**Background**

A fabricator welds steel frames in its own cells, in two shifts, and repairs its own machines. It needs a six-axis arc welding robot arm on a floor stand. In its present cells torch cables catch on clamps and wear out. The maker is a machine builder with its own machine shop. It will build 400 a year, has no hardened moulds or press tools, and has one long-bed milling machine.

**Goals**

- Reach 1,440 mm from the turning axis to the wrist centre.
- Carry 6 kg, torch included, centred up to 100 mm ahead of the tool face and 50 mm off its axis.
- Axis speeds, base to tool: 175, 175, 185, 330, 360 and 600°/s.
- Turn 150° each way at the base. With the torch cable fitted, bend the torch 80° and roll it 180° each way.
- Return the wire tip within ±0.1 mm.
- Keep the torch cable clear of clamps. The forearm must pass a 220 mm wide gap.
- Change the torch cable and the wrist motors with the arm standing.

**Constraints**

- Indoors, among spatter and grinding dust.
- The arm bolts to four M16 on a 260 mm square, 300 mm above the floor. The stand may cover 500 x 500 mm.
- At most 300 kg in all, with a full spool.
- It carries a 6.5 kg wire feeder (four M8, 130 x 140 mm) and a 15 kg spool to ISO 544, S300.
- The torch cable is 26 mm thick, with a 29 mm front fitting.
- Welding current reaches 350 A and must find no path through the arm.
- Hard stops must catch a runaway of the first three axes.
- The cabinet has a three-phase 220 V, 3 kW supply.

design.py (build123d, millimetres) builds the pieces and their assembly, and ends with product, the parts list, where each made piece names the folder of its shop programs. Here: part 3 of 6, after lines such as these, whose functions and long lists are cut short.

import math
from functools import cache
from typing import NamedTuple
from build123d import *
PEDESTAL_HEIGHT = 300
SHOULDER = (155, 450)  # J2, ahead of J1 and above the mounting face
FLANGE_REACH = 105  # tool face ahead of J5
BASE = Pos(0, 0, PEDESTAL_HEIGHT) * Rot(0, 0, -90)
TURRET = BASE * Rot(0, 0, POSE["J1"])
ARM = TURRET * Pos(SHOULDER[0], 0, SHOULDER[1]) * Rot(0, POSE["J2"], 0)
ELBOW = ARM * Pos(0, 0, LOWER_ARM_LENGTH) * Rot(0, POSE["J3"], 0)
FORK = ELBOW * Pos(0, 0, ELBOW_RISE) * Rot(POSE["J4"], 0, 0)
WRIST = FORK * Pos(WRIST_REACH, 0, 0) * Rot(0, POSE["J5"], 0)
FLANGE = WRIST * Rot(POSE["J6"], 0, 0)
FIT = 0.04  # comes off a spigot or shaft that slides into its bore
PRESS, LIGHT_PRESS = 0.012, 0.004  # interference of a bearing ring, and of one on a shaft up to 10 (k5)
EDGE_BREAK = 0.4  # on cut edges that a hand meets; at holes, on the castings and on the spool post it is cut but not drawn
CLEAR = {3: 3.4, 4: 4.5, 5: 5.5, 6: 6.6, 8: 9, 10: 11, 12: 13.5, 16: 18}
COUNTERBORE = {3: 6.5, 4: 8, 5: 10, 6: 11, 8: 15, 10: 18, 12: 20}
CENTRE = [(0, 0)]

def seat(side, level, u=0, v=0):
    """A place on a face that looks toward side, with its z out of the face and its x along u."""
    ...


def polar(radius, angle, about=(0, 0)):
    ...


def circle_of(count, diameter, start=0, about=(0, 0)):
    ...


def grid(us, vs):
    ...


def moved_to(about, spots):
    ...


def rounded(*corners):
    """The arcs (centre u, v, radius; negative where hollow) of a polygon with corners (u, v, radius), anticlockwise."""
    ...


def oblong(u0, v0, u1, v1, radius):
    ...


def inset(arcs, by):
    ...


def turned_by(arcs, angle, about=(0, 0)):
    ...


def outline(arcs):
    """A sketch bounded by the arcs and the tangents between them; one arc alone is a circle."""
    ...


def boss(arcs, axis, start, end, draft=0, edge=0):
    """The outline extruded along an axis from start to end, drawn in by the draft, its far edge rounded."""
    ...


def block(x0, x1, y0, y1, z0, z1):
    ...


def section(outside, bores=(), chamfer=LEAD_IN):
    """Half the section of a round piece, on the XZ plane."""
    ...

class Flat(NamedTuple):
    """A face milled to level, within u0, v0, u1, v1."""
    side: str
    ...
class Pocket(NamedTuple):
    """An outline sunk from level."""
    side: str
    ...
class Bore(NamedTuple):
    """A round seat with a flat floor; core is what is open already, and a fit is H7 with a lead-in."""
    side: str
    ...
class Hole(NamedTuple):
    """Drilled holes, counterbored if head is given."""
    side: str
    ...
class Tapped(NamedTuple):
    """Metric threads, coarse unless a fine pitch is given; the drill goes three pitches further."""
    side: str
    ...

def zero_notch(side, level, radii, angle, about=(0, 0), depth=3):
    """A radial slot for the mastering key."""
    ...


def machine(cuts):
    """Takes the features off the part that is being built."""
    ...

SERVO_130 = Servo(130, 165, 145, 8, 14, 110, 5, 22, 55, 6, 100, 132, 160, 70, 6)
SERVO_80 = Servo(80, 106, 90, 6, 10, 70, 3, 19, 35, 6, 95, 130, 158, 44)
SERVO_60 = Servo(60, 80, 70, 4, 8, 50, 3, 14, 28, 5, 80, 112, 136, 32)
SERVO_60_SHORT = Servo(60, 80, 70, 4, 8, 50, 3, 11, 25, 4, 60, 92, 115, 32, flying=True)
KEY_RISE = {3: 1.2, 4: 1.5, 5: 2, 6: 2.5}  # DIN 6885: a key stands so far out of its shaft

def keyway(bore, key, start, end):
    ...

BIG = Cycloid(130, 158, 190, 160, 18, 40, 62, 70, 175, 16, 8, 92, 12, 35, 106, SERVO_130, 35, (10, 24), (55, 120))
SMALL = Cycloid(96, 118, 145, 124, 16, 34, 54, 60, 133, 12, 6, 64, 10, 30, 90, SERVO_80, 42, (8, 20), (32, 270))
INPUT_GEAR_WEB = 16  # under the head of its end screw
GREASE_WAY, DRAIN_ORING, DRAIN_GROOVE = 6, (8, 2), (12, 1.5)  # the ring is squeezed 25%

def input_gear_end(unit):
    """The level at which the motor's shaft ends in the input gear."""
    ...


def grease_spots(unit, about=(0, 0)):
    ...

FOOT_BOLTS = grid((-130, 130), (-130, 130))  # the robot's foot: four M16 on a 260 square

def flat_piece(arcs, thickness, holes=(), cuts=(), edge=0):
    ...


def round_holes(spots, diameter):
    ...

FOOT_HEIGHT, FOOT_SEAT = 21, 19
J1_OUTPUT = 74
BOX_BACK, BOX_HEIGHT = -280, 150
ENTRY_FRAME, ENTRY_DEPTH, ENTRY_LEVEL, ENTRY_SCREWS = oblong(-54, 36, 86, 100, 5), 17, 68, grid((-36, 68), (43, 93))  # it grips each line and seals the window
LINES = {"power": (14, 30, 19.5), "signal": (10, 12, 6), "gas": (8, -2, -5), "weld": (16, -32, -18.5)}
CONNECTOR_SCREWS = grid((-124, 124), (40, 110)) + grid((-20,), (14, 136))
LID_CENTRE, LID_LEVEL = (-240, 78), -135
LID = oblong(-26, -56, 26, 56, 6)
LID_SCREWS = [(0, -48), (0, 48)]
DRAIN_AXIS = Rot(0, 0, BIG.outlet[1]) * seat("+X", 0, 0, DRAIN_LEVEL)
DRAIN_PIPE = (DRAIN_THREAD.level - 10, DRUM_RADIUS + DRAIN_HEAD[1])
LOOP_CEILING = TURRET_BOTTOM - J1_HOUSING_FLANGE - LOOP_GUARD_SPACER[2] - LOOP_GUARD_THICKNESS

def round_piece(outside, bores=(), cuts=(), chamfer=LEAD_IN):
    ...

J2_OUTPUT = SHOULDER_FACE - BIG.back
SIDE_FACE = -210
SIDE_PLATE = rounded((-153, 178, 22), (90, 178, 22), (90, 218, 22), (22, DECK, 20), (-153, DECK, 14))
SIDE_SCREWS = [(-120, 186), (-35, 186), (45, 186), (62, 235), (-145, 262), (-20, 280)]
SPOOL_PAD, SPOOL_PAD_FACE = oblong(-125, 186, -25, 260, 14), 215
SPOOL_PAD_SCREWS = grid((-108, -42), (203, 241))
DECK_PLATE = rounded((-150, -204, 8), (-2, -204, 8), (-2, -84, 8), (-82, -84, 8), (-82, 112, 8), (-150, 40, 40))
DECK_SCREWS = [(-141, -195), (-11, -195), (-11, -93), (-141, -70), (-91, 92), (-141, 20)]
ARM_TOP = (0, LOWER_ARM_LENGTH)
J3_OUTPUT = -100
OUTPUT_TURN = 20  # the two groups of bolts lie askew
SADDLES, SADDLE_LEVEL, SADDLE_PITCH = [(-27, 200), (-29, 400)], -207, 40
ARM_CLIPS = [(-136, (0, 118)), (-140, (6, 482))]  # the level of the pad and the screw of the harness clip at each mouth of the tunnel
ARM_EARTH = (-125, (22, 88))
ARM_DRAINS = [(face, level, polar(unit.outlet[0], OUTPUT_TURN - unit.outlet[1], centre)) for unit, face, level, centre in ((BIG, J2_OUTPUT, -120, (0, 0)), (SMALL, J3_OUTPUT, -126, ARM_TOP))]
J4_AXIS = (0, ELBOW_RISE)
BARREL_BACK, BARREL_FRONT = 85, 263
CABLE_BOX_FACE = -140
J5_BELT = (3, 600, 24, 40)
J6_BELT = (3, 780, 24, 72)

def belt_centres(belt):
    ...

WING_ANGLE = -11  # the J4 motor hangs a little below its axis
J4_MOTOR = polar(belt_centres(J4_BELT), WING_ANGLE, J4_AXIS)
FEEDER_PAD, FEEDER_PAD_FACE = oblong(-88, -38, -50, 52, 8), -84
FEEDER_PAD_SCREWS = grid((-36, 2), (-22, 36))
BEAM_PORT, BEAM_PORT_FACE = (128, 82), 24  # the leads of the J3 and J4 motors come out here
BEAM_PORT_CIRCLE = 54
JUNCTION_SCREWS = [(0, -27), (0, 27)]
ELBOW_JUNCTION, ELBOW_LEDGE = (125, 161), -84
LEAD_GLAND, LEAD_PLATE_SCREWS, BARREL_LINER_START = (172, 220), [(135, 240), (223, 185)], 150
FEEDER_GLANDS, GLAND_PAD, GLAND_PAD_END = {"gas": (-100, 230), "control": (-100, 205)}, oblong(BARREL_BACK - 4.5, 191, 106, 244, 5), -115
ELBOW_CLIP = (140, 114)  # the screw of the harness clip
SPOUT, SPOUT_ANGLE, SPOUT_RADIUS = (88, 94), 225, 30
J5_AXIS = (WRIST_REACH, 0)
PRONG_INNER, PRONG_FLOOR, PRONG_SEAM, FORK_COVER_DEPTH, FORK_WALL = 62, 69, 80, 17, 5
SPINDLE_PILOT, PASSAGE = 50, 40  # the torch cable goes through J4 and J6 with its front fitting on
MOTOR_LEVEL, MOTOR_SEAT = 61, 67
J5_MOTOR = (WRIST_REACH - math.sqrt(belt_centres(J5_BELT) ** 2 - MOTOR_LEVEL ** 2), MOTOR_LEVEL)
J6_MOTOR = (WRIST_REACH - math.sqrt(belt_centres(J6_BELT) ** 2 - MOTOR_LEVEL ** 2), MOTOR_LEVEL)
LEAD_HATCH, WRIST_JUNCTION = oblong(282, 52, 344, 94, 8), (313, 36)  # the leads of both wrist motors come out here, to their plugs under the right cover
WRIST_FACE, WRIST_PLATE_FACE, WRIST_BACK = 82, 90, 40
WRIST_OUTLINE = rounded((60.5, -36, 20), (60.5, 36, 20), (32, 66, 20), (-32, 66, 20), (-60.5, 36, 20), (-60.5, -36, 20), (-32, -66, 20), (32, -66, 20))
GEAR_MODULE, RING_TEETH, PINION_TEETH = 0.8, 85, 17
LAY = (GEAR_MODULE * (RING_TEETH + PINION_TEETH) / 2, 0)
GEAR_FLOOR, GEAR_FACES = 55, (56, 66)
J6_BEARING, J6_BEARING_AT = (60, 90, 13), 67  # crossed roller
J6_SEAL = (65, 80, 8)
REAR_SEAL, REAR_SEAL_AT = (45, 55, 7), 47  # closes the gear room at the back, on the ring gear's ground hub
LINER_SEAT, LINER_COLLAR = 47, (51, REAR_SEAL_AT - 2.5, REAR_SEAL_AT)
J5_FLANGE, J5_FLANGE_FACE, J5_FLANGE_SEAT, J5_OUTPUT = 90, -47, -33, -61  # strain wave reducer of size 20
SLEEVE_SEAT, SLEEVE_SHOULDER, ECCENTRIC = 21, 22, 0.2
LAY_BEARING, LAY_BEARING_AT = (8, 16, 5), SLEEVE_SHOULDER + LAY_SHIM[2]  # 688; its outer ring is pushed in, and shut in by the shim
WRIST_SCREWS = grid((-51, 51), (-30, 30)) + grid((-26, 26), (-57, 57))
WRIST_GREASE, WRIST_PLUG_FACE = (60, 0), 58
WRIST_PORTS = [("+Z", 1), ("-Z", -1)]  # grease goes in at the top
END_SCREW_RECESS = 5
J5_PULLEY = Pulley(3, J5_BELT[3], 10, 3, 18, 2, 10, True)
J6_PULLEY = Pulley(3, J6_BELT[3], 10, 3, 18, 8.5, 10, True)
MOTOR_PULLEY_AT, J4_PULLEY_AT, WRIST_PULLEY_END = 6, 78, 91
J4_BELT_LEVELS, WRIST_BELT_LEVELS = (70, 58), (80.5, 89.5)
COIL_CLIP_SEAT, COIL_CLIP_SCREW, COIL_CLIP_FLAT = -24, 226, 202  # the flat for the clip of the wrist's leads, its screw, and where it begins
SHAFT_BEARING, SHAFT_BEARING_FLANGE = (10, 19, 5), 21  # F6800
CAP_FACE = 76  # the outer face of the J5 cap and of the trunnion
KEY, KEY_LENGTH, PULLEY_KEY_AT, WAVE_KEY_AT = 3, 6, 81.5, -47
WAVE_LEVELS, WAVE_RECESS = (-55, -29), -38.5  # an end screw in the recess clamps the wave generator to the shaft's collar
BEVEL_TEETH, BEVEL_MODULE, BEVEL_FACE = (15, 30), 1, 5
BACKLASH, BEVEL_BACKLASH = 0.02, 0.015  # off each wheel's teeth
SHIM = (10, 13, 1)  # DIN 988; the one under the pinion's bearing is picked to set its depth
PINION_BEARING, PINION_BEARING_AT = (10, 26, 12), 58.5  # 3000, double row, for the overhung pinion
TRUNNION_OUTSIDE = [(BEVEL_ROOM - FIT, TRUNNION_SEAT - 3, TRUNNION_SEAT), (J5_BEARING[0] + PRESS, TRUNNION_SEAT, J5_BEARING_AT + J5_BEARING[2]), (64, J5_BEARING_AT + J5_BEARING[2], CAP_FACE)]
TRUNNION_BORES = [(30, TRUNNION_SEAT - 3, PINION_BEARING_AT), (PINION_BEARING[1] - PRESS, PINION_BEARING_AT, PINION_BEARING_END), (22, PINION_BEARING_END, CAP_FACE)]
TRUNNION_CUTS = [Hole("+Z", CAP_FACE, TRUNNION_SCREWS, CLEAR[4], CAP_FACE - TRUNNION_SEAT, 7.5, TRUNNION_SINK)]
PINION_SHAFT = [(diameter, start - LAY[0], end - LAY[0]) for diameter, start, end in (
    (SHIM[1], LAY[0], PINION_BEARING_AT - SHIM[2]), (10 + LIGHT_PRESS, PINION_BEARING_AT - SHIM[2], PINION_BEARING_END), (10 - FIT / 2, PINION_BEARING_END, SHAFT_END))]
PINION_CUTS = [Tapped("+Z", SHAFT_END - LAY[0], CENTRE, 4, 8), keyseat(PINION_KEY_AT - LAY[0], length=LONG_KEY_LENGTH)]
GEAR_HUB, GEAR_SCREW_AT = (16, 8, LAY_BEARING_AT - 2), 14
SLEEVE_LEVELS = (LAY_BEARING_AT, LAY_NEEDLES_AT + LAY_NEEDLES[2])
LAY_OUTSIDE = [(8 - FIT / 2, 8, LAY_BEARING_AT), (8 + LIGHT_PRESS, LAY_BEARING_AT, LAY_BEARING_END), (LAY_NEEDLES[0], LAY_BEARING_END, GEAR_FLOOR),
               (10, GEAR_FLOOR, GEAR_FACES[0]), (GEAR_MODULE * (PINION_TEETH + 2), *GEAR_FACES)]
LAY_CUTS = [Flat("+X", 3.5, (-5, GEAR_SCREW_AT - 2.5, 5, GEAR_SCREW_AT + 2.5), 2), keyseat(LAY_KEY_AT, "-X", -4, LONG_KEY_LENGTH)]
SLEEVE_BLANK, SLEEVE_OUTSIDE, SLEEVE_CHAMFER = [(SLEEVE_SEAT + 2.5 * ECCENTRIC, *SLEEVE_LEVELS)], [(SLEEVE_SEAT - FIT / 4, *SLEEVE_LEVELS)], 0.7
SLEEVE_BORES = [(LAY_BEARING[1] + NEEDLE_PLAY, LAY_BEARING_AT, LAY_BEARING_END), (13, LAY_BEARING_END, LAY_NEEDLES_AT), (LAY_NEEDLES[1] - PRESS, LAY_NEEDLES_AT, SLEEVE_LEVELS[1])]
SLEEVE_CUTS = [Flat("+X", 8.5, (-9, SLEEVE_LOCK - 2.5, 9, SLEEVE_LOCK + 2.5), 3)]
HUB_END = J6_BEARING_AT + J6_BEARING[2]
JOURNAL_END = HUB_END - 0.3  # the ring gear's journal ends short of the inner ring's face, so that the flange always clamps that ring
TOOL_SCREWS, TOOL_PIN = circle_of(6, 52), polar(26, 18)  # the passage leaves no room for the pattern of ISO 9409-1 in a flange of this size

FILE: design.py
FLANGE_SCREWS = [polar(26, 38), *circle_of(6, 52, 30)[1:]]  # one stands aside for the pin, so that the flange fits its gear one way only
J6_ZERO_ANGLE = 135
RING_BACK = REAR_SEAL_AT + 0.5
RING_OUTSIDE = [(REAR_SEAL[0], RING_BACK, GEAR_FACES[0]), (GEAR_MODULE * (RING_TEETH + 2), *GEAR_FACES), (65, GEAR_FACES[1], J6_BEARING_AT), (J6_BEARING[0] + PRESS, J6_BEARING_AT, JOURNAL_END), (44 - FIT, JOURNAL_END, HUB_END + 3)]
RING_BORES = [(PASSAGE, RING_BACK, HUB_END + 3)]
RING_CUTS = [Tapped("+Z", JOURNAL_END, FLANGE_SCREWS, 4, 10)]
FLANGE_OUTSIDE, FLANGE_BORES = [(J6_SEAL[0], HUB_END, FLANGE_REACH)], [(44, HUB_END, HUB_END + 3.5), (PASSAGE, HUB_END + 3.5, FLANGE_REACH)]
FLANGE_SINK = 13
LINER_OUTSIDE = [(LINER_SEAT + 0.08, WRIST_BACK, LINER_COLLAR[1]), LINER_COLLAR]  # it stands still, and shields the seal, which shuts its collar in
LINER_BORES = [(PASSAGE, WRIST_BACK, REAR_SEAL_AT)]
FLANGE_CUTS = [Hole("+Z", FLANGE_REACH, FLANGE_SCREWS, CLEAR[4], FLANGE_REACH - HUB_END, 7.5, FLANGE_SINK), Tapped("+Z", FLANGE_REACH, TOOL_SCREWS, 4, 12),
               Hole("+Z", FLANGE_REACH, [TOOL_PIN], 4, 6.5, reamed=True), zero_notch("+Z", FLANGE_REACH, (32, 37), J6_ZERO_ANGLE)]
WRIST_PLATE_SINK = 4.2
WRIST_PLATE_BACK = WRIST_FACE + 0.15  # the screws spring the rim down by this gap, on liquid gasket, so that the spigot always clamps the bearing
WRIST_PLATE_CUTS = [Bore("-Z", HUB_END, (0, 0), J6_SEAL[1], WRIST_PLATE_FACE - HUB_END, through=True),
                    Hole("+Z", WRIST_PLATE_FACE, WRIST_SCREWS, CLEAR[4], WRIST_PLATE_FACE - WRIST_FACE, COUNTERBORE[4], WRIST_PLATE_SINK),
                    zero_notch("+Z", WRIST_PLATE_FACE, (45, 53), J6_ZERO_ANGLE, depth=1.5)]


def flank(module, teeth, backlash, beyond=0):
    """(radius, angle from the tooth's middle) along a 20 degree involute, from the root to the tip."""
    pitch, pressure = module * teeth / 2, math.radians(20)
    base, root, tip = pitch * math.cos(pressure), pitch - 1.25 * module, pitch + module + beyond
    roll = lambda radius: math.tan(angle := math.acos(min(base / radius, 1))) - angle
    half = (math.pi * module - 2 * backlash) / (4 * pitch) + roll(pitch)
    start = max(base, root)
    radii = [root] * (root < base) + [start + (tip - start) * k / 3 for k in range(4)]
    return [(radius, math.degrees(half - roll(radius))) for radius in radii]


def toothed(profile, teeth, level=0):
    """The outline of a wheel with a tooth on +x."""
    edges = []
    for k in range(teeth):
        up, down, following = ([Vector(*polar(radius, 360 * n / teeth + side * angle), level) for radius, angle in profile] for n, side in ((k, -1), (k, 1), (k + 1, -1)))
        edges += [Edge.make_spline(up), Edge.make_line(up[-1], down[-1]), Edge.make_spline(down[::-1]), Edge.make_line(down[0], following[0])]
    return Wire(edges)


def spur_piece(outside, bores, teeth, cuts):
    """A turned blank with spur teeth between the two gear faces."""
    with BuildPart() as gear:
        revolve(section(outside, bores, 0.3), Axis.Z)
        with BuildSketch(Plane.XY.offset(GEAR_FACES[0])):
            Circle(GEAR_MODULE * (teeth + 4) / 2)
            add(Face(toothed(flank(GEAR_MODULE, teeth, BACKLASH, 0.15), teeth)), mode=Mode.SUBTRACT)
        extrude(amount=GEAR_FACES[1] - GEAR_FACES[0], mode=Mode.SUBTRACT)
        machine(cuts)
    return gear.part


def bevel_gear(teeth, mate, hub, bore, steps, cuts, turn=0, key=0):
    """A straight bevel gear with its apex at the origin and its back toward +z."""
    cone, distance = math.atan2(teeth, mate), BEVEL_MODULE * math.hypot(teeth, mate) / 2
    on_cone = lambda rise, share=1: ((distance * math.sin(cone) + rise * math.cos(cone)) * share, (distance * math.cos(cone) - rise * math.sin(cone)) * share)
    virtual = teeth / math.cos(cone)
    profile = [(on_cone(radius - BEVEL_MODULE * virtual / 2), angle / math.cos(cone)) for radius, angle in flank(BEVEL_MODULE, virtual, BEVEL_BACKLASH, 0.15)]
    inner, deep = 1 - BEVEL_FACE / distance, -1.6 * BEVEL_MODULE
    levels = (on_cone(1, inner)[1] - 0.3, on_cone(deep)[1] + 0.3)
    with BuildPart() as gear:
        with BuildSketch(Plane.XZ):
            face, back = on_cone(deep, inner)[1], on_cone(deep)[1]
            behind = [point for diameter, start, end in steps for point in ((diameter / 2, max(start, back)), (diameter / 2, end))]
            Polygon((bore / 2, face), on_cone(deep, inner), on_cone(1, inner), on_cone(1), on_cone(deep), *behind, (bore / 2, steps[-1][2]), align=None)
        revolve(axis=Axis.Z)
        wheel = Solid.make_loft([toothed([(radius * level / z, angle) for (radius, z), angle in profile], teeth, level) for level in levels], True)
        add(wheel.rotate(Axis.Z, turn) + boss([(0, 0, hub)], "Z", levels[1], steps[-1][2] + 1), mode=Mode.INTERSECT)
        if key:
            add(keyway(bore, key, 0, steps[-1][2]).rotate(Axis.Z, 180), mode=Mode.SUBTRACT)
        machine(cuts)
    return gear.part


BEVEL_GEAR_THREADS = [Tapped("+X", GEAR_HUB[0] / 2, [(0, GEAR_SCREW_AT)], 4, 4.8, True)]


def make_bevel_pinion():
    return bevel_gear(*BEVEL_TEETH, 7, 0, PINION_SHAFT, PINION_CUTS)


def make_bevel_gear():
    steps = [(GEAR_HUB[0], 0, GEAR_HUB[2]), (10.5, GEAR_HUB[2], LAY_BEARING_AT)]
    return bevel_gear(*BEVEL_TEETH[::-1], 9, GEAR_HUB[1], steps, BEVEL_GEAR_THREADS, 180 / BEVEL_TEETH[1], KEY)


def make_trunnion():
    return round_piece(TRUNNION_OUTSIDE, TRUNNION_BORES, TRUNNION_CUTS)


def make_lay_shaft():
    return spur_piece(LAY_OUTSIDE, (), PINION_TEETH, LAY_CUTS)


def make_lay_sleeve():
    """Its z is the axis of its bores; the outside lies off it toward +y."""
    with BuildPart() as sleeve:
        revolve(section(SLEEVE_BLANK, SLEEVE_BORES, SLEEVE_CHAMFER), Axis.Z)
        add(boss([(0, ECCENTRIC, SLEEVE_OUTSIDE[0][0] / 2)], "Z", *SLEEVE_LEVELS), mode=Mode.INTERSECT)
        machine(SLEEVE_CUTS)
    return sleeve.part


def make_ring_gear():
    return spur_piece(RING_OUTSIDE, RING_BORES, RING_TEETH, RING_CUTS)


def make_tool_flange():
    return round_piece(FLANGE_OUTSIDE, FLANGE_BORES, FLANGE_CUTS)

def make_wrist_liner():
    return round_piece(LINER_OUTSIDE, LINER_BORES, chamfer=0.3)


def make_wrist_plate():
    with BuildPart() as plate:
        extrude(outline(WRIST_OUTLINE).moved(Pos(0, 0, WRIST_PLATE_BACK)), WRIST_PLATE_FACE - WRIST_PLATE_BACK)
        with BuildSketch(Plane.XY.offset(WRIST_PLATE_BACK)):
            Circle((J6_BEARING[1] - FIT) / 2)
        extrude(amount=HUB_END - WRIST_PLATE_BACK)
        machine(WRIST_PLATE_CUTS)
    return plate.part


# ---------------------------------------------------------------- torch mount; the ring's z is the flange's x
# A laminate flange, four bushes and a ceramic pin keep the welding current off the wrist's bearings
MOUNT_BACK, MOUNT_FACE, MOUNT_FLAT, MOUNT_DIAMETER, MOUNT_BORE = FLANGE_REACH + 3, 123, -27, 66, 34
MOUNT_SCREWS = [spot for spot in TOOL_SCREWS if abs(spot[1]) > 1]
MOUNT_BUSH, TOOL_PIN_SIZE = (4.1, 6, MOUNT_FACE - MOUNT_BACK - 0.5, 13, 2), (4, 16)  # bore, outside, length, collar and its height
MOUNT_WASHER = (4.3, 12, 1.6)  # DIN 7349; the screws are tightened to 1.5 N m, 2 kN each, which is 24 MPa on the collar
INSULATOR_OUTSIDE = [(PASSAGE - FIT, FLANGE_REACH - 3, FLANGE_REACH), (MOUNT_DIAMETER, FLANGE_REACH, MOUNT_BACK), (PASSAGE - FIT, MOUNT_BACK, MOUNT_BACK + 3)]
INSULATOR_BORES = [(MOUNT_BORE, FLANGE_REACH - 3, MOUNT_BACK + 3)]
INSULATOR_CUTS = [Hole("+Z", MOUNT_BACK, spots, size, MOUNT_BACK - FLANGE_REACH) for spots, size in ((MOUNT_SCREWS, CLEAR[4]), ([TOOL_PIN], 4.2))]
LEG_MIDDLE = (MOUNT_BACK + MOUNT_FACE) / 2
LEG_SCREWS, LEG_PINS, LEG_PIN = grid((LEG_MIDDLE,), (-5, 5)), grid((LEG_MIDDLE,), (-12, 12)), (4, 16)  # x, z; the dowels keep the tool point
MOUNT_OUTSIDE, MOUNT_BORES = [(MOUNT_DIAMETER, MOUNT_BACK, MOUNT_FACE)], [(PASSAGE, MOUNT_BACK, MOUNT_BACK + 3.3), (MOUNT_BORE, MOUNT_BACK + 3.3, MOUNT_FACE)]
MOUNT_CUTS = [Hole("+Z", MOUNT_FACE, MOUNT_SCREWS, MOUNT_BUSH[1] + 0.2, MOUNT_FACE - MOUNT_BACK), Hole("-Z", MOUNT_BACK, [TOOL_PIN], TOOL_PIN_SIZE[0], 8, reamed=True),
              Flat("-X", MOUNT_FLAT, (-25, MOUNT_BACK - 1, 25, MOUNT_FACE + 1)), Tapped("-X", MOUNT_FLAT, [(z, x) for x, z in LEG_SCREWS], 5, 12, True),
              Hole("-X", MOUNT_FLAT, [(z, x) for x, z in LEG_PINS], LEG_PIN[0], 6.5, reamed=True)]
LEG_OUTER, CLAMP_INNER, CLAMP_LEVELS, TORCH_SHANK = -37, 23, (182, 218), 30
SHANK_FLAT, SHANK_SCREW_AT = 14, sum(CLAMP_LEVELS) / 2  # a set screw on this flat clocks the torch before it is clamped
TORCH_ARM = rounded((MOUNT_BACK + 0.5, -16, 3), (174, -16, 11), (CLAMP_LEVELS[0] - 1, -22, 3), (CLAMP_LEVELS[1], -22, 3), (CLAMP_LEVELS[1], 28, 3), (CLAMP_LEVELS[0] - 1, 28, 3), (168, 16, 11),
                    (MOUNT_BACK + 0.5, 16, 3))
CLAMP_SCREWS, CLAMP_SINK, CLAMP_SLIT = [(191, 20.5), (209, 20.5)], 6, 3.5
TORCH_ARM_CUTS = [
    Flat("+Y", MOUNT_FLAT, (100, -30, CLAMP_LEVELS[0] + 1, 34), 60),
    Hole("+Y", MOUNT_FLAT, LEG_SCREWS, CLEAR[5], MOUNT_FLAT - LEG_OUTER),
    Hole("+Y", MOUNT_FLAT, LEG_PINS, LEG_PIN[0], MOUNT_FLAT - LEG_OUTER + 1.5, reamed=True),
    Tapped("+Y", CLAMP_INNER, [(SHANK_SCREW_AT, 0)], 5, 10),
    Hole("+Y", CLAMP_INNER, CLAMP_SCREWS, CLEAR[5], CLAMP_INNER, COUNTERBORE[5], CLAMP_SINK),
    Tapped("+Y", 0, CLAMP_SCREWS, 5, 16),
    Bore("+X", CLAMP_LEVELS[1], (0, 0), TORCH_SHANK, CLAMP_LEVELS[1] - CLAMP_LEVELS[0], through=True),
    Pocket("+Z", 28, [(CLAMP_LEVELS[0] - 3, 0, CLAMP_SLIT / 2), (CLAMP_LEVELS[1] + 3, 0, CLAMP_SLIT / 2)], 13.5),
]


def make_insulating_flange():
    return round_piece(INSULATOR_OUTSIDE, INSULATOR_BORES, INSULATOR_CUTS, 0.3)


def make_torch_ring():
    return round_piece(MOUNT_OUTSIDE, MOUNT_BORES, MOUNT_CUTS)


def make_torch_arm():
    with BuildPart() as arm:
        add(boss(TORCH_ARM, "Y", LEG_OUTER, CLAMP_INNER))
        machine(TORCH_ARM_CUTS)
    return arm.part


# ---------------------------------------------------------------- torch (bought); z is the flange's x
TORCH_SOCKET, SENSOR_END, BOOT_END, NECK_START = (124, 168), 280, 302, 338
NECK_DIAMETER, NECK_STRAIGHT, NECK_RADIUS, NECK_ANGLE, NECK_RUN, NOZZLE_LENGTH = 18, 30, 150, 40, 35, 72
NECK_TURN = -7
NECK_END = Pos(0, -NECK_RADIUS, NECK_START + NECK_STRAIGHT) * Rot(NECK_ANGLE, 0, 0) * Pos(0, NECK_RADIUS, NECK_RUN)


def make_torch_socket():
    return round_piece([(27, TORCH_SOCKET[0], 150), (29, 150, 163), (26, 163, TORCH_SOCKET[1])], chamfer=1.5)


def make_collision_sensor():
    with BuildPart() as sensor:
        revolve(section([(TORCH_SHANK - FIT, TORCH_SOCKET[1], CLAMP_LEVELS[1]), (39, CLAMP_LEVELS[1], 238), (36, 238, 272), (42, 272, SENSOR_END)], chamfer=1), Axis.Z)
        with BuildSketch(Plane.XY.offset(238)) as body:
            Rectangle(44, 44)
            chamfer(body.vertices(), 8)
        extrude(amount=34)
        add(boss(oblong(-9, 242, 9, 268, 3), "Y", 20, 31, edge=1.5))
        machine([Flat("+X", SHANK_FLAT, (-10, SHANK_SCREW_AT - 5, 10, SHANK_SCREW_AT + 5), 2)])
    return sensor.part


def make_torch_boot():
    return round_piece([(40, SENSOR_END, 287), (33, 287, 291), (36, 291, 296), (28, 296, BOOT_END)], chamfer=1.5)


def make_neck_holder():
    with BuildPart() as holder:
        revolve(section([(30, BOOT_END, 310)], chamfer=1), Axis.Z)
        add(boss(oblong(-15, -17, 15, 17, 6), "Z", 309, NECK_START, edge=1.5))
        add(boss(oblong(-6, 303, 6, 311, 3), "Y", 10, 26, edge=1))
    return holder.part


def make_torch_neck():
    bend = NECK_START + NECK_STRAIGHT
    with BuildPart() as neck:
        with BuildLine(Plane.YZ) as path:
            Line((0, NECK_START), (0, bend))
            arc = CenterArc((-NECK_RADIUS, bend), NECK_RADIUS, 0, NECK_ANGLE)
            PolarLine(arc @ 1, NECK_RUN, 90 + NECK_ANGLE)
        with BuildSketch(Plane.XY.offset(NECK_START)):
            Circle(NECK_DIAMETER / 2)
        sweep(path=path.line)
    return neck.part


def make_gas_nozzle():
    with BuildPart() as nozzle:
        with BuildSketch(Plane.XZ):
            Polygon((0, 0), (10, 0), (10, 16), (9, 17), (9, 22), (11, 23), (11, 54), (8.5, NOZZLE_LENGTH), (7, NOZZLE_LENGTH), (9, 54), (9, 34), (0, 34), align=None)
        revolve(axis=Axis.Z)
    return nozzle.part


def make_contact_tip():
    return round_piece([(8, 34, 60), (6, 60, NOZZLE_LENGTH - 1)], [(1.3, 34, NOZZLE_LENGTH - 1)], chamfer=0)


# ---------------------------------------------------------------- wire feeder (bought) and its bracket, in the elbow's frame
BRACKET_THICKNESS, BRACKET_RADIUS, TRAY_LEVEL = 10, 12, 103
# Bushes keep the feeder's screws off the bracket. A thick washer bridges the slot under each collar, and another spreads the head's load on it.
# The screws are tightened to 12 N m, 8 kN each: 37 MPa on the collar, and 4.8 kN of grip in all
SLOT_WASHER, FEEDER_WASHER = (13, 30, 6), (8.4, 21, 4)  # DIN 7349
FEEDER_BUSH = (8.2, 11, SLOT_WASHER[2] + BRACKET_THICKNESS - 0.5, 24, 3)
BRACKET_LEG, BRACKET_FOOT = (-48, 14), -36
TRAY = (-296, -48, -116, 138)
FEEDER_SCREWS, FEEDER_TRAVEL = grid((-272, -142), (-25, 115)), 8  # the feeder slides, to set the torch cable's slack
FEEDER_SLOTS = [[(u + step, v, FEEDER_BUSH[1] / 2 + 0.2) for step in (-FEEDER_TRAVEL, FEEDER_TRAVEL)] for u, v in FEEDER_SCREWS]
CHEEK_THICKNESS = 5
CHEEK = rounded((FEEDER_PAD_FACE - 4, BRACKET_FOOT + 8, 4), (FEEDER_PAD_FACE - 4, TRAY_LEVEL - 4, 18), (TRAY[0] + 12, TRAY_LEVEL - 4, 4), (TRAY[0] + 12, TRAY_LEVEL - 16, 4),
                (FEEDER_PAD_FACE - 16, BRACKET_FOOT + 8, 4))
SLEEVE_SPIGOT, CONDUIT_SLEEVE, CONDUIT = (17.5, 14), (24, 17, 120), 13  # the sleeves at the conduit's ends: spigot; root, tip and length
PAD_THICKNESS = 8
FEEDER_PAD_OUTLINE = oblong(TRAY[0], TRAY[1], TRAY[2], TRAY[3], 10)
FEEDER_PAD_HOLES = round_holes(FEEDER_SCREWS, CLEAR[8]) + [oblong(-254, -6, -158, 96, 12)]
FEEDER_ENDS, FEEDER_MIDDLE, FEEDER_BOTTOM, FEEDER_TOP = (-306, -57), 45, TRAY_LEVEL + PAD_THICKNESS, 375
FEEDER_HALF, FEEDER_ROOF, FEEDER_EAVES, FEEDER_RING = 93, 52, 347, 305
FEEDER_SHEET, FEEDER_HINGE, FEEDER_RING_SCREWS = 1.5, (50, 16), circle_of(4, 80, 0, (FEEDER_MIDDLE, FEEDER_RING))  # door and lid; length and leaf of each hinge
FEEDER_THREADS = [Tapped("-Z", FEEDER_BOTTOM, FEEDER_SCREWS, 8, 16)]
FEEDER_INLETS = {"wire": (0, 250), "current": (-24, 205), "gas": (30, 175), "control": (70, 175)}


def bracket_outline(end):
    """The tray, and its leg run out flat to end."""
    back, right, front, left = TRAY
    return rounded((back, right, 10), (end, right, 6), (end, BRACKET_LEG[1], 6), (front, BRACKET_LEG[1], 8), (front, left, 10), (back, left, 10))


def make_feeder_bracket():
    face, bend = FEEDER_PAD_FACE, BRACKET_RADIUS + BRACKET_THICKNESS
    under = TRAY_LEVEL - BRACKET_THICKNESS
    with BuildPart() as bracket:
        with BuildSketch(Plane.XZ.offset(-TRAY[1])) as profile:
            Polygon((face, BRACKET_FOOT), (face, TRAY_LEVEL), (TRAY[0], TRAY_LEVEL), (TRAY[0], under), (face - BRACKET_THICKNESS, under), (face - BRACKET_THICKNESS, BRACKET_FOOT), align=None)
            fillet(profile.vertices().sort_by_distance((face, TRAY_LEVEL))[0], bend)
            fillet(profile.vertices().sort_by_distance((face - BRACKET_THICKNESS, under))[0], BRACKET_RADIUS)
        extrude(amount=TRAY[3] - TRAY[1], dir=(0, 1, 0))
        add(boss(bracket_outline(0), "Z", BRACKET_FOOT, TRAY_LEVEL), mode=Mode.INTERSECT)
        fillet(bracket.edges().filter_by(Axis.X).group_by(Axis.Z)[0], 6)
        machine([*(Pocket("+Z", TRAY_LEVEL, slot, BRACKET_THICKNESS) for slot in FEEDER_SLOTS), Hole("+X", face, FEEDER_PAD_SCREWS, CLEAR[8], BRACKET_THICKNESS)])
    return bracket.part


def make_feeder_cheek():
    return flat_piece(CHEEK, CHEEK_THICKNESS)


def make_insulating_bush(bore, outside, length, collar, height):
    return round_piece([(outside, -length, 0), (collar, 0, height)], [(bore, -length, height)], chamfer=0.2)


def make_conduit_sleeve():
    (spigot, deep), (root, tip, length) = SLEEVE_SPIGOT, CONDUIT_SLEEVE
    with BuildPart() as sleeve:
        with BuildSketch(Plane.XZ):
            Polygon((CONDUIT / 2, -deep), (spigot / 2, -deep), (spigot / 2, 0), (root / 2, 0), (root / 2, length / 2), (tip / 2, length), (CONDUIT / 2, length), align=None)
        revolve(axis=Axis.Z)
    return sleeve.part


def make_insulating_pad():
    return flat_piece(FEEDER_PAD_OUTLINE, PAD_THICKNESS, FEEDER_PAD_HOLES)


def make_feeder():
    back, front = FEEDER_ENDS
    right = [(FEEDER_HALF, FEEDER_BOTTOM, 3), (FEEDER_HALF, FEEDER_EAVES, 3), (FEEDER_ROOF, FEEDER_TOP, 3)]
    case = turned_by(rounded(*right, *((-u, v, radius) for u, v, radius in reversed(right))), 0, (FEEDER_MIDDLE, 0))
    ridge, (length, leaf) = FEEDER_MIDDLE - FEEDER_ROOF, FEEDER_HINGE
    slope = math.degrees(math.atan2(FEEDER_TOP - FEEDER_EAVES, FEEDER_HALF - FEEDER_ROOF))
    with BuildPart() as feeder:
        add(boss(case, "X", back, front, edge=1.5))
        add(boss(oblong(back + 6, FEEDER_MIDDLE - 44, front - 6, FEEDER_MIDDLE + 46, 4), "Z", FEEDER_TOP, FEEDER_TOP + FEEDER_SHEET))  # lid
        add(boss(inset(case, -FEEDER_SHEET), "X", back + 6, front - 6) & block(back, front, -100, ridge, FEEDER_BOTTOM + 22, FEEDER_TOP + 5))  # door
        for x in (back + 14, front - 14):
            add([boss([(x, FEEDER_MIDDLE + y, 4)], "Z", FEEDER_TOP, FEEDER_TOP + 7, edge=1) for y in (-36, 40)])
        for x in (back + 40, front - 90):  # hinges
            add(boss([(ridge, FEEDER_TOP + 1, 6)], "X", x, x + length, edge=1))
            for angle in (0, 180 + slope):
                top = 4 if angle == 0 else -4
                wing = [boss(oblong(x + 1, 1, x + length - 1, leaf + 4, 2), "Z", 0, top), *(boss([(x + along, leaf - 3, 3.5)], "Z", top, 2 * top, edge=1) for along in (9, length - 9))]
                add([part.moved(Pos(0, ridge, FEEDER_TOP) * Rot(angle, 0, 0)) for part in wing])
        add(boss([(*J4_AXIS, 21)], "X", front, front + 26, edge=3))  # torch socket
        add([boss([(FEEDER_MIDDLE + y, z, 9)], "X", front, front + 12, edge=2) for y, z in ((72, 312), (-70, 250), (-48, 250))])
        add([boss([(*spot, 13 if name in ("wire", "current") else 8)], "X", back, back - 18, edge=2) for name, spot in FEEDER_INLETS.items()])
        add(boss([(FEEDER_MIDDLE, FEEDER_RING, 48)], "X", front, front + 4, edge=1.5))
        add([boss([(*spot, 3)], "X", front + 4, front + 6, edge=1) for spot in FEEDER_RING_SCREWS])
        add(boss([(FEEDER_MIDDLE, FEEDER_RING, 30)], "X", front + 4, front - 10), mode=Mode.SUBTRACT)
        add(boss([(FEEDER_MIDDLE, FEEDER_RING, 13)], "X", front - 10, front + 4, edge=3))
        machine([*FEEDER_THREADS, Bore("-X", back - 18, FEEDER_INLETS["wire"], *SLEEVE_SPIGOT, fit=False)])
    return feeder.part


def make_sensor_plug():
    return round_piece([(7, 0, 8), (10, 8, 24), (7, 24, 32)], [(4, 0, 32)])


# ---------------------------------------------------------------- spool holder, in the turret's frame
POST_THICKNESS, POST_RADIUS, POST_TOP, POST_REACH = 8, 10, 682, 325
POST_BACK, POST_FRONT = -240, -15
POST_CORNERS = [(-135, 184, 10), (POST_FRONT, 184, 10), (POST_BACK, 640, 10), (-172, 600, 20), (-172, 330, 20), (-135, 293, 20)]
SPOOL_AXIS, CONDUIT_SPOT = (-88, 428), (-215, 296)
SPOOL_SCREWS = circle_of(3, 70, 90)
GLAND_HOLE = 25.5  # M25 x 1.5
SPOOL_FACE = SPOOL_PAD_FACE + POST_THICKNESS
GUARD = (355, 3, 128)  # diameter, wall, depth
GUARD_BUSH = (8.4, 14, GUARD[1])  # the axle is clamped through these, and not through the plastic
WIRE_EXIT, WIRE_EXIT_ANGLE = oblong(-20, 38, 20, 102, 8), -135  # a window in the guard, which the wire passes from either flange of a full or empty spool
SPOOL_LEVELS, SPOOL_DIAMETER, SPOOL_CORE, WIRE_DIAMETER = (17, 117), 280, 190, 266  # the bore and width of an ISO 544 S300 spool
AXLE_THREADS = [Tapped("-Z", GUARD[1], [(u, -v) for u, v in SPOOL_SCREWS], 8, 10, True)]


def post_outline(top):
    return rounded(*POST_CORNERS[:2], (POST_FRONT, top, 10), (POST_BACK, top, 10), *POST_CORNERS[2:])


def make_spool_post():
    face, under, bend = SPOOL_PAD_FACE, POST_TOP - POST_THICKNESS, POST_RADIUS + POST_THICKNESS
    with BuildPart() as post:
        with BuildSketch(Plane.YZ.offset(POST_BACK)) as profile:
            Polygon((face, 150), (SPOOL_FACE, 150), (SPOOL_FACE, under), (POST_REACH, under), (POST_REACH, POST_TOP), (face, POST_TOP), align=None)
            fillet(profile.vertices().sort_by_distance((face, POST_TOP))[0], bend)
            fillet(profile.vertices().sort_by_distance((SPOOL_FACE, under))[0], POST_RADIUS)
        extrude(amount=POST_FRONT - POST_BACK, dir=(1, 0, 0))
        add(boss(post_outline(POST_TOP + 30), "Y", face, POST_REACH), mode=Mode.INTERSECT)
        fillet(post.edges().filter_by(Axis.Z).group_by(Axis.Y)[-1], 10)
        machine([Hole("-Y", face, SPOOL_PAD_SCREWS + moved_to(SPOOL_AXIS, SPOOL_SCREWS), CLEAR[8], POST_THICKNESS), Hole("+Z", POST_TOP, [CONDUIT_SPOT], GLAND_HOLE, POST_THICKNESS)])
    return post.part


def make_spool_guard():
    diameter, wall, depth = GUARD
    with BuildPart() as guard:
        add(boss([(0, 0, diameter / 2)], "Z", depth, 0, 2, 14))
        add(boss([(0, 0, diameter / 2 - wall)], "Z", depth, wall, 2, 14 - wall), mode=Mode.SUBTRACT)
        machine([Hole("-Z", 0, AXLE_THREADS[0].spots, GUARD_BUSH[1] + 0.5, wall)])
        add(boss(WIRE_EXIT, "X", diameter / 2 - 20, diameter).rotate(Axis.Z, WIRE_EXIT_ANGLE), mode=Mode.SUBTRACT)
    return guard.part


def make_spool_axle():
    return round_piece([(92, GUARD[1], GUARD[1] + 10), (20, GUARD[1] + 10, 100), (26, 100, 104)], cuts=AXLE_THREADS)


def make_spool_hub():
    start, end = SPOOL_LEVELS
    return round_piece([(54, GUARD[1] + 10, start - 3), (90, start - 3, start), (50, start, end), (48, end, end + 14)], [(20.1, GUARD[1] + 10, 100), (30, 100, end + 14)])


def make_spool_nut():
    with BuildPart() as nut:
        with BuildSketch(Plane.XY.offset(SPOOL_LEVELS[1])):
            Circle(41)
            with PolarLocations(47, 6):
                Circle(12, mode=Mode.SUBTRACT)
            Circle(24, mode=Mode.SUBTRACT)
        extrude(amount=14)
    return nut.part


def make_spool():
    start, end = SPOOL_LEVELS
    with BuildPart() as spool:
        revolve(section([(SPOOL_DIAMETER, start, start + 5), (SPOOL_CORE, start + 5, end - 5), (SPOOL_DIAMETER, end - 5, end)], [(50.5, start, end)], 1), Axis.Z)
        revolve(section([(SPOOL_CORE - 10, start + 5, end)], [(84, start + 5, end)], 0), Axis.Z, mode=Mode.SUBTRACT)
        with Locations((0, 0, (start + end) / 2)), PolarLocations(66, 6):
            Box(52, 4, end - start)
    return spool.part


def make_wire_coil():
    return round_piece([(WIRE_DIAMETER, SPOOL_LEVELS[0] + 5, SPOOL_LEVELS[1] - 5)], [(SPOOL_CORE, SPOOL_LEVELS[0] + 5, SPOOL_LEVELS[1] - 5)])


# ---------------------------------------------------------------- plates, plugs and the battery board
SHEET, TAPPED_SHEET = 3, 5
PANEL_LEVEL = BOX_HEIGHT / 2  # the connector plate is drawn about its middle
PANEL = oblong(-134, -70, 134, 70, 8)
SOCKETS, SOCKET_WINDOW, SOCKET_SCREWS, SOCKET_FLANGE = [(88, 0), (-88, 0)], oblong(-17.5, -41, 17.5, 41, 3), grid((-16, 16), (-51.5, 51.5)), 6  # size 16B bulkhead housings, each with its lever toward the plate's end
# Their modules: place along the housing, contacts across and along, their pitches, and their diameter.
POWER_MODULES = [(-24, 3, 1, 9, 0, 4), (-9, 3, 1, 9, 0, 4), (15, 5, 4, 6, 6.5, 2.5)]
SIGNAL_MODULES = [*((place, 6, 3, 4.6, 4, 1.6) for place in (-23, -8, 22)), (7, 1, 1, 0, 0, 8)]
PANEL_WELD, PANEL_EARTH, BOARD_CENTRE = (LINES["weld"][1], PANEL_LEVEL - ENTRY_LEVEL), (-36, -42), (25, 0)
BOARD_SIZE, BOARD_THICKNESS, BOARD_HOLES, SPACER_LENGTH = (56, 76), 1.6, grid((-23, 23), (-33, 33)), 8
BOARD_OUTLINE, BOARD_PLUGS = oblong(-BOARD_SIZE[0] / 2, -BOARD_SIZE[1] / 2, BOARD_SIZE[0] / 2, BOARD_SIZE[1] / 2, 3), [(-16, 0), (16, 0)]  # the battery's, the encoders'
PANEL_HOLES = [*round_holes([(u, PANEL_LEVEL - v) for u, v in CONNECTOR_SCREWS], CLEAR[5]), *(turned_by(SOCKET_WINDOW, 0, spot) for spot in SOCKETS), *round_holes([PANEL_WELD], GLAND_HOLE)]
PANEL_CUTS = [Tapped("+Z", TAPPED_SHEET, spots, size, TAPPED_SHEET, True)
              for spots, size in (([hole for spot in SOCKETS for hole in moved_to(spot, SOCKET_SCREWS)], 4), (moved_to(BOARD_CENTRE, BOARD_HOLES), 3), ([PANEL_EARTH], 5))]
# The welding lead runs unbroken through a gland, to a socket on the floor; with the gland slackened, the plate slides back along it
WELD_SOCKET, WELD_SOCKET_AT = (36, 100), -480
BATTERY_SCREWS = [(0, -30), (0, 30)]
LID_HOLES = round_holes(LID_SCREWS + BATTERY_SCREWS, CLEAR[4])
SIDE_GLAND, SIDE_SADDLE, TURRET_JUNCTION = (-116, 258), (20, 240), (-48, 214)
SIDE_OUTLINE = inset(SIDE_PLATE, 1)
SIDE_HOLES = [*round_holes(SIDE_SCREWS, CLEAR[5]), *round_holes([SIDE_GLAND], GLAND_HOLE), *round_holes(moved_to(TURRET_JUNCTION, [(v, u) for u, v in JUNCTION_SCREWS]), CLEAR[4])]
SIDE_CLIP, SIDE_CLIP_ANGLE = (-2, 254), 22  # the screw of the harness clip behind it
SIDE_CUTS = [Tapped("+Z", TAPPED_SHEET, [*moved_to(SIDE_SADDLE, grid((0,), (-SADDLE_PITCH / 2, SADDLE_PITCH / 2))), SIDE_CLIP], 5, TAPPED_SHEET, True)]
DECK_HOLES = round_holes(DECK_SCREWS, CLEAR[5])
PORT_PLATE, PORT_SCREWS = [(0, 0, 33)], circle_of(2, BEAM_PORT_CIRCLE)
PORT_HOLES = round_holes(PORT_SCREWS, CLEAR[4]) + round_holes(CENTRE, GLAND_HOLE)
LEAD_PLATE = [arc for spot in LEAD_PLATE_SCREWS for arc in ((*spot, 7), (*LEAD_GLAND, 22))]
LEAD_PLATE_HOLES = round_holes(LEAD_PLATE_SCREWS, CLEAR[4]) + round_holes([LEAD_GLAND], GLAND_HOLE)
WELD_LEAD, HARNESS, SADDLE_STRIP, SADDLE_LINING = LINES["weld"][0], 30, 1, 1.5
LARGE_GLAND, SMALL_GLAND = (25, 14, 30, 22, SLEEVE_SPIGOT[0]), (16, 10, 20, 20, 10)  # thread, its length, across flats, height, bore
CUFF = (HARNESS, HARNESS + 4, 70)  # rubber wound round the harness, under the clips on both sides of J3; the upper one lines the spout


class Clip(NamedTuple):
    """A lined P-clip; reach is from its screw to the middle of its ring."""
    bore: float
    reach: float
    screw: int

    @property
    def height(self):
        return self.bore / 2 + 1.5

    def ring(self, along=0):
        return along, self.reach, self.height


HARNESS_CLIP, CUFF_CLIP, COIL_CLIP = Clip(HARNESS, 24, 5), Clip(CUFF[1], 26, 5), Clip(13, 14, 4)
BATTERY_THREADS = [Tapped("-Z", 0, BATTERY_SCREWS, 4, 10, True)]
JUNCTION_HEIGHT, JUNCTION_FOOT, JUNCTION_ROW = 21, 12, 42
JUNCTION_THREADS = [Tapped("-Z", 0, JUNCTION_SCREWS, 4, JUNCTION_FOOT, True)]


def make_connector_plate():
    return flat_piece(PANEL, TAPPED_SHEET, PANEL_HOLES, PANEL_CUTS)


def make_battery_lid():
    return flat_piece(LID, SHEET, LID_HOLES)


def make_side_plate():
    return flat_piece(SIDE_OUTLINE, TAPPED_SHEET, SIDE_HOLES, SIDE_CUTS)


def make_deck_plate():
    return flat_piece(DECK_PLATE, SHEET, DECK_HOLES, edge=EDGE_BREAK)


def make_port_plate():
    return flat_piece(PORT_PLATE, SHEET, PORT_HOLES)


def make_lead_plate():
    return flat_piece(LEAD_PLATE, SHEET, LEAD_PLATE_HOLES)


def make_battery_board():
    return flat_piece(BOARD_OUTLINE, BOARD_THICKNESS, round_holes(BOARD_HOLES, 3.2))


def make_socket(modules):
    with BuildPart() as socket:
        add(boss(oblong(-21.5, -56.5, 21.5, 56.5, 4), "Z", 0, SOCKET_FLANGE))
        add(boss(oblong(-20, -45, 20, 45, 4), "Z", SOCKET_FLANGE, 28))
        add(boss(inset(SOCKET_WINDOW, 0.5), "Z", 0, -22))
        add(boss(oblong(-17, -41, 17, 41, 2), "Z", 28, 14), mode=Mode.SUBTRACT)
        add(boss(oblong(20, -40, 25, 40, 2), "Z", 14, 24))  # locking lever
        for place, across, along, pitch, row_pitch, diameter in modules:
            with Locations((0, place, 14)), GridLocations(pitch, row_pitch, across, along):
                Cylinder(diameter / 2, 16)
        machine([Hole("+Z", SOCKET_FLANGE, SOCKET_SCREWS, CLEAR[4], SOCKET_FLANGE)])
    return socket.part


def make_welding_socket():
    """An insulating sleeve round a brass socket; the lead comes in at z = 0."""
    diameter, length = WELD_SOCKET
    return round_piece([(24, 0, 30), (diameter, 30, length)], cuts=[Bore("+Z", length, (0, 0), 13, 26, fit=False), Bore("-Z", 0, (0, 0), WELD_LEAD, 20, fit=False)], chamfer=2)


def make_clip(size):
    """Its screw hole is at the origin; the harness runs along x."""
    with BuildPart() as clip:
        add(boss([(0, 0, 6), (0, size.reach - 6, 6)], "Z", 0, SADDLE_STRIP) + block(-6, 6, size.reach - 6, size.reach, 0, SADDLE_STRIP))
        add(boss([(size.reach, size.height, size.height - 0.1)], "X", -6, 6))
        add(boss([(size.reach, size.height, size.bore / 2)], "X", -6, 6), mode=Mode.SUBTRACT)
        machine([Hole("+Z", SADDLE_STRIP, CENTRE, size.screw + 0.3, SADDLE_STRIP)])
    return clip.part


def make_gland(size, reach, flats, height, bore):
    with BuildPart() as gland:
        revolve(section([(size, -reach, 0), (flats - 2, 0, height)], [(bore, -reach, height)], 1), Axis.Z)
        for start, end in ((0, 5), (9, height - 3)):
            with BuildSketch(Plane.XY.offset(start)):
                RegularPolygon(flats / 2, 6, major_radius=False)
                Circle(flats / 2 - 3, mode=Mode.SUBTRACT)
            extrude(amount=end - start)
    return gland.part


def make_gland_nut():
    with BuildPart() as nut:
        with BuildSketch():
            RegularPolygon(15, 6, major_radius=False)
            Circle(12.5, mode=Mode.SUBTRACT)
        extrude(amount=-5)
    return nut.part


def make_battery():
    with BuildPart() as pack:
        add(boss(oblong(-17, -36, 17, 36, 4), "Z", 0, 10))
        add([boss([(u, 11, 7.3)], "Y", -25, 25, edge=1) for u in (-8, 8)])
        machine(BATTERY_THREADS)
    return pack.part


def make_junction(width, across, along, tapped=False):
    """Rows of sealed, keyed plugs on a foot."""
    with BuildPart() as junction:
        add(boss(oblong(-width / 2, -33, width / 2, 33, 3), "Z", 0, JUNCTION_FOOT))
        with Locations((0, 0, JUNCTION_HEIGHT / 2)), GridLocations(width / across, JUNCTION_ROW / along, across, along):
            Box(width / across - 1, JUNCTION_ROW / along - 1, JUNCTION_HEIGHT)
        machine(JUNCTION_THREADS if tapped else [Hole("+Z", JUNCTION_FOOT, JUNCTION_SCREWS, CLEAR[4], JUNCTION_FOOT)])
    return junction.part


def make_saddle():
    radius, foot = WELD_LEAD / 2, SADDLE_PITCH / 2 + 7
    with BuildPart() as saddle:
        with BuildSketch(Plane.XZ):
            with Locations((0, radius)):
                Circle(radius + SADDLE_STRIP)
            Rectangle(2 * (radius + SADDLE_STRIP), radius, align=(Align.CENTER, Align.MIN))
            Rectangle(2 * foot, SADDLE_STRIP, align=(Align.CENTER, Align.MIN))
            with Locations((0, radius)):
                Circle(radius, mode=Mode.SUBTRACT)
                Rectangle(2 * radius, 2 * radius, align=(Align.CENTER, Align.MAX), mode=Mode.SUBTRACT)
            with Locations((0, 0)):
                Rectangle(2 * foot, 5, align=(Align.CENTER, Align.MAX), mode=Mode.SUBTRACT)
        extrude(amount=6.5, both=True)
        with BuildSketch(Plane.XZ), Locations((0, radius)):  # the lining wraps the strap's edges
            Circle(radius + SADDLE_STRIP + SADDLE_LINING)
            Circle(radius, mode=Mode.SUBTRACT)
            Rectangle(2 * foot, 2 * radius, align=(Align.CENTER, Align.MAX), mode=Mode.SUBTRACT)
        extrude(amount=6.5 + SADDLE_LINING, both=True)
        machine([Hole("+Z", SADDLE_STRIP, grid((-SADDLE_PITCH / 2, SADDLE_PITCH / 2), (0,)), CLEAR[5], SADDLE_STRIP)])
    return saddle.part


def make_earth_lug():
    with BuildPart() as lug:
        add(boss([(0, 0, 5), (13, 0, 2.5)], "Z", 0, 1))
        add(boss([(0, 2.5, 2.5)], "X", 9, 17))
        machine([Hole("+Z", 1, CENTRE, 5.3, 1)])
    return lug.part


def make_bump_stop(size, stud):
    return round_piece([(stud[0], -stud[1], 0), (size[0], 0, size[1])])


# ---------------------------------------------------------------- where things sit
OVER = Rot(180, 0, 0)


def up(level):
    return Pos(0, 0, level)


def about(angle):
    return Rot(0, 0, angle)


J1_UNIT, J1_HUB = TURRET * up(J1_OUTPUT), BASE * up(J1_OUTPUT)
J2_UNIT, J2_HUB = TURRET * seat("+Y", J2_OUTPUT, *SHOULDER), ARM * seat("+Y", J2_OUTPUT) * about(-OUTPUT_TURN)
J3_UNIT, J3_HUB = ELBOW * seat("+Y", J3_OUTPUT), ARM * seat("+Y", J3_OUTPUT, *ARM_TOP) * about(-OUTPUT_TURN)
J4_UNIT, J4_HUB = ELBOW * seat("+X", 0, *J4_AXIS), FORK * seat("+X", 0)
J5_UNIT, J5_HUB = FORK * seat("+Y", 0, *J5_AXIS), WRIST * seat("+Y", 0)
J6_UNIT, J6_HUB = WRIST * seat("+X", 0), FLANGE * seat("+X", 0)
LAY_SHAFT, BEVEL_PINION = WRIST * seat("+X", 0, *LAY), WRIST * seat("+Y", LAY[0])
CYCLOIDS = {"J1": (BIG, J1_UNIT), "J2": (BIG, J2_UNIT), "J3": (SMALL, J3_UNIT)}
OUTPUT_PINS = {axis: hub * Pos(*CYCLOIDS[axis][0].pin_spot(), -CYCLOIDS[axis][0].pin[1] / 2) for axis, hub in zip(CYCLOIDS, (J1_HUB, J2_HUB, J3_HUB))}
SERVOS = {"J1": SERVO_130, "J2": SERVO_130, "J3": SERVO_80, "J4": SERVO_60, "J5": SERVO_60_SHORT, "J6": SERVO_60_SHORT}
SHAFT = {axis: place * up(unit.motor_face) * OVER for axis, (unit, place) in CYCLOIDS.items()} | {
    "J4": ELBOW * seat("-X", BARREL_BACK, *J4_MOTOR) * about(-WING_ANGLE), "J5": FORK * seat("-Y", -MOTOR_SEAT, *J5_MOTOR), "J6": FORK * seat("+Y", MOTOR_SEAT, *J6_MOTOR)}
SOCKET_ANGLE = {"J1": -90, "J2": 180, "J3": 0, "J4": 90, "J5": 90, "J6": -90}
MOTOR = {axis: place * about(SOCKET_ANGLE[axis]) for axis, place in SHAFT.items()}
PULLEY = {"J4": ELBOW * seat("-X", J4_PULLEY_AT, *J4_AXIS) * about(180), "J5": J5_UNIT * up(J5_PULLEY.length - WRIST_PULLEY_END) * OVER, "J6": J5_HUB * up(WRIST_PULLEY_END - J6_PULLEY.length)}
BELT = {"J4": ELBOW * seat("-X", J4_BELT_LEVELS[0], *J4_AXIS) * about(-WING_ANGLE),
        "J5": J5_UNIT * up(-WRIST_BELT_LEVELS[1]) * about(180 + math.degrees(math.asin(MOTOR_LEVEL / belt_centres(J5_BELT)))),
        "J6": J5_UNIT * up(WRIST_BELT_LEVELS[0]) * about(180 + math.degrees(math.asin(MOTOR_LEVEL / belt_centres(J6_BELT))))}
J4_BELT_WIDTH, WRIST_BELT_WIDTH = J4_BELT_LEVELS[0] - J4_BELT_LEVELS[1], WRIST_BELT_LEVELS[1] - WRIST_BELT_LEVELS[0]
# The flanged bearings of the J5 input shaft, each with its flange away from its partner.
J5_SHAFT_BEARINGS = [up(J5_OUTPUT + 3 - SHAFT_BEARING[2]), up(SHAFT_BEARING[2] - CAP_FACE - 1) * OVER]
SHIMS = [PULLEY["J5"] * up(-SHIM[2]), PULLEY["J6"] * up(-SHIM[2]), J5_HUB * up(PINION_BEARING_AT - SHIM[2])]
END_WASHERS = {"J5": PULLEY["J5"] * up(J5_PULLEY.length - END_SCREW_RECESS), "J6": PULLEY["J6"] * up(J6_PULLEY.length - END_SCREW_RECESS), "Wave": J5_UNIT * up(WAVE_RECESS)}
PANEL_SEAT = BASE * seat("-X", BOX_BACK, 0, PANEL_LEVEL)
BOARD_SEAT = PANEL_SEAT * Pos(*BOARD_CENTRE, -SPACER_LENGTH) * OVER
EARTH_SEAT = PANEL_SEAT * Pos(*PANEL_EARTH) * OVER
LID_SEAT = BASE * seat("-Y", LID_LEVEL, *LID_CENTRE)
SIDE_SEAT = TURRET * seat("-Y", SIDE_FACE)
PORT_SEAT = ELBOW * seat("+Y", BEAM_PORT_FACE, *BEAM_PORT) * about(-45)
SPOOL_SEAT = TURRET * seat("+Y", SPOOL_FACE, *SPOOL_AXIS)
ELBOW_COVER_SEAT_AT, BELT_COVER_SEAT_AT = ELBOW * seat("-Y", CABLE_BOX_FACE), ELBOW * seat("-X", BARREL_BACK, *J4_AXIS) * about(-WING_ANGLE)

RIGHT_SEAM, LEFT_SEAM = FORK * seat("-Y", -PRONG_SEAM), FORK * seat("+Y", PRONG_SEAM)
JUNCTIONS = [SIDE_SEAT * Pos(*TURRET_JUNCTION) * about(90) * OVER, ELBOW * seat("-Y", ELBOW_LEDGE, *ELBOW_JUNCTION), FORK * seat("-Y", -PRONG_FLOOR, *WRIST_JUNCTION) * about(90)]
SADDLE_SEATS = [SIDE_SEAT * Pos(*SIDE_SADDLE, TAPPED_SHEET) * about(90), *(ARM * seat("-Y", SADDLE_LEVEL, *spot) for spot in SADDLES)]
CLIPS = [SIDE_SEAT * Pos(*SIDE_CLIP) * about(SIDE_CLIP_ANGLE) * OVER, *(ARM * seat("-Y", level, *spot) * about(90) for level, spot in ARM_CLIPS),
         ELBOW_COVER_SEAT_AT * Pos(*ELBOW_CLIP) * about(SPOUT_ANGLE - 180)]
CUFFS = [place * seat("+X", *CUFF_CLIP.ring(start)) for place, start in zip(CLIPS[2:], (-45, -60))]
COIL_CLIP_AT = J4_HUB * seat("-X", COIL_CLIP_SEAT, 0, COIL_CLIP_SCREW)
LEAD_PLATE_SEAT, LOOP_GUARD_SEAT = ELBOW * seat("-Y", ELBOW_LEDGE), TURRET * up(LOOP_CEILING)
ARM_EARTH_SEAT = ARM * seat("-Y", ARM_EARTH[0], *ARM_EARTH[1]) * about(180)
SOCKET_SEATS = [PANEL_SEAT * Pos(*spot, TAPPED_SHEET) * about(angle) for spot, angle in zip(SOCKETS, (0, 180))]
WELD_SEAT = BASE * seat("-X", WELD_SOCKET_AT, PANEL_WELD[0], WELD_SOCKET[0] / 2 - PEDESTAL_HEIGHT)
GLANDS = [(SIDE_SEAT * Pos(*SIDE_GLAND), TAPPED_SHEET), (PORT_SEAT, SHEET), (TURRET * Pos(*CONDUIT_SPOT, POST_TOP - POST_THICKNESS), POST_THICKNESS),
          (PANEL_SEAT * Pos(*PANEL_WELD), TAPPED_SHEET), (LEAD_PLATE_SEAT * Pos(*LEAD_GLAND), SHEET)]
SMALL_GLANDS = [ELBOW * seat("-X", BARREL_BACK, *spot) for spot in FEEDER_GLANDS.values()]
CONDUIT_ENDS = [GLANDS[2][0] * up(POST_THICKNESS + LARGE_GLAND[3]), ELBOW * seat("-X", FEEDER_ENDS[0] - 18, *FEEDER_INLETS["wire"])]
NECK = J6_HUB * about(NECK_TURN)
SENSOR_PLUG = FLANGE * seat("+X", 146, -14, 34)
FOOT_WASHER = (17, 30, 3)  # bore, outside, length
FEEDER_BOLTING = [ELBOW * seat("-Z", TRAY_LEVEL - BRACKET_THICKNESS - SLOT_WASHER[2], *spot) for spot in FEEDER_SCREWS]  # under each bush's collar
SMALL_SEAL, LARGE_SEAL = (6.2, 10, 1), (8.2, 11.5, 1)  # DIN 7603
# The screw of each input gear and the wrist's plugs have a small copper ring, the other grease plugs a large one.
SMALL_SEALS = [place * seat("-Z", input_gear_end(unit) - INPUT_GEAR_WEB) for unit, place in CYCLOIDS.values()] + [
    WRIST * seat(side, sign * WRIST_PLUG_FACE, *WRIST_GREASE) for side, sign in WRIST_PORTS]
DRAINS = [BASE * DRAIN_AXIS * up(DRAIN_PIPE[1]), *(ARM * seat("-Y", level, *spot) for face, level, spot in ARM_DRAINS)]
LARGE_SEALS = [place * seat("+Z", unit.motor_face, *spot) for unit, place in CYCLOIDS.values() for spot in grease_spots(unit)] + DRAINS
DRAIN_RINGS = [hub * Pos(*unit.outlet_spot(), -DRAIN_GROOVE[1] / 2) for (unit, place), hub in zip(CYCLOIDS.values(), (J1_HUB, J2_HUB, J3_HUB))]


def key_seat(level, radius=5):
    return seat("+X", radius - KEY + KEY_RISE[KEY], 0, level)


class Screws(NamedTuple):
    """A set of like screws: the link that carries them, and the place of each head."""
    body: str
    size: int
    length: int
    places: list
    standard: str = "ISO4762"


def heads(frame, side, level, spots=CENTRE):
    return [frame * seat(side, level, *spot) for spot in spots]


def on_shaft(frame, pulley, shaft, length):
    """The set screws of a pulley, with their tips on the shaft."""
    return [frame * about(angle) * seat("+X", shaft / 2 + length, 0, pulley.hub_length / 2) for angle in pulley.set_screws[1]]


BUTTON, SUNK, GRUB = "ISO7380", "ISO10642", "ISO4026"
SADDLE_HOLES = grid((-SADDLE_PITCH / 2, SADDLE_PITCH / 2), (0,))
SCREWS = {
    "Foot bolt": Screws("base", 16, 40, heads(BASE, "+Z", FOOT_SEAT + FOOT_WASHER[2], FOOT_BOLTS)),
    "Connector plate screw": Screws("base", 5, 12, heads(BASE, "-X", BOX_BACK - TAPPED_SHEET, CONNECTOR_SCREWS), BUTTON),
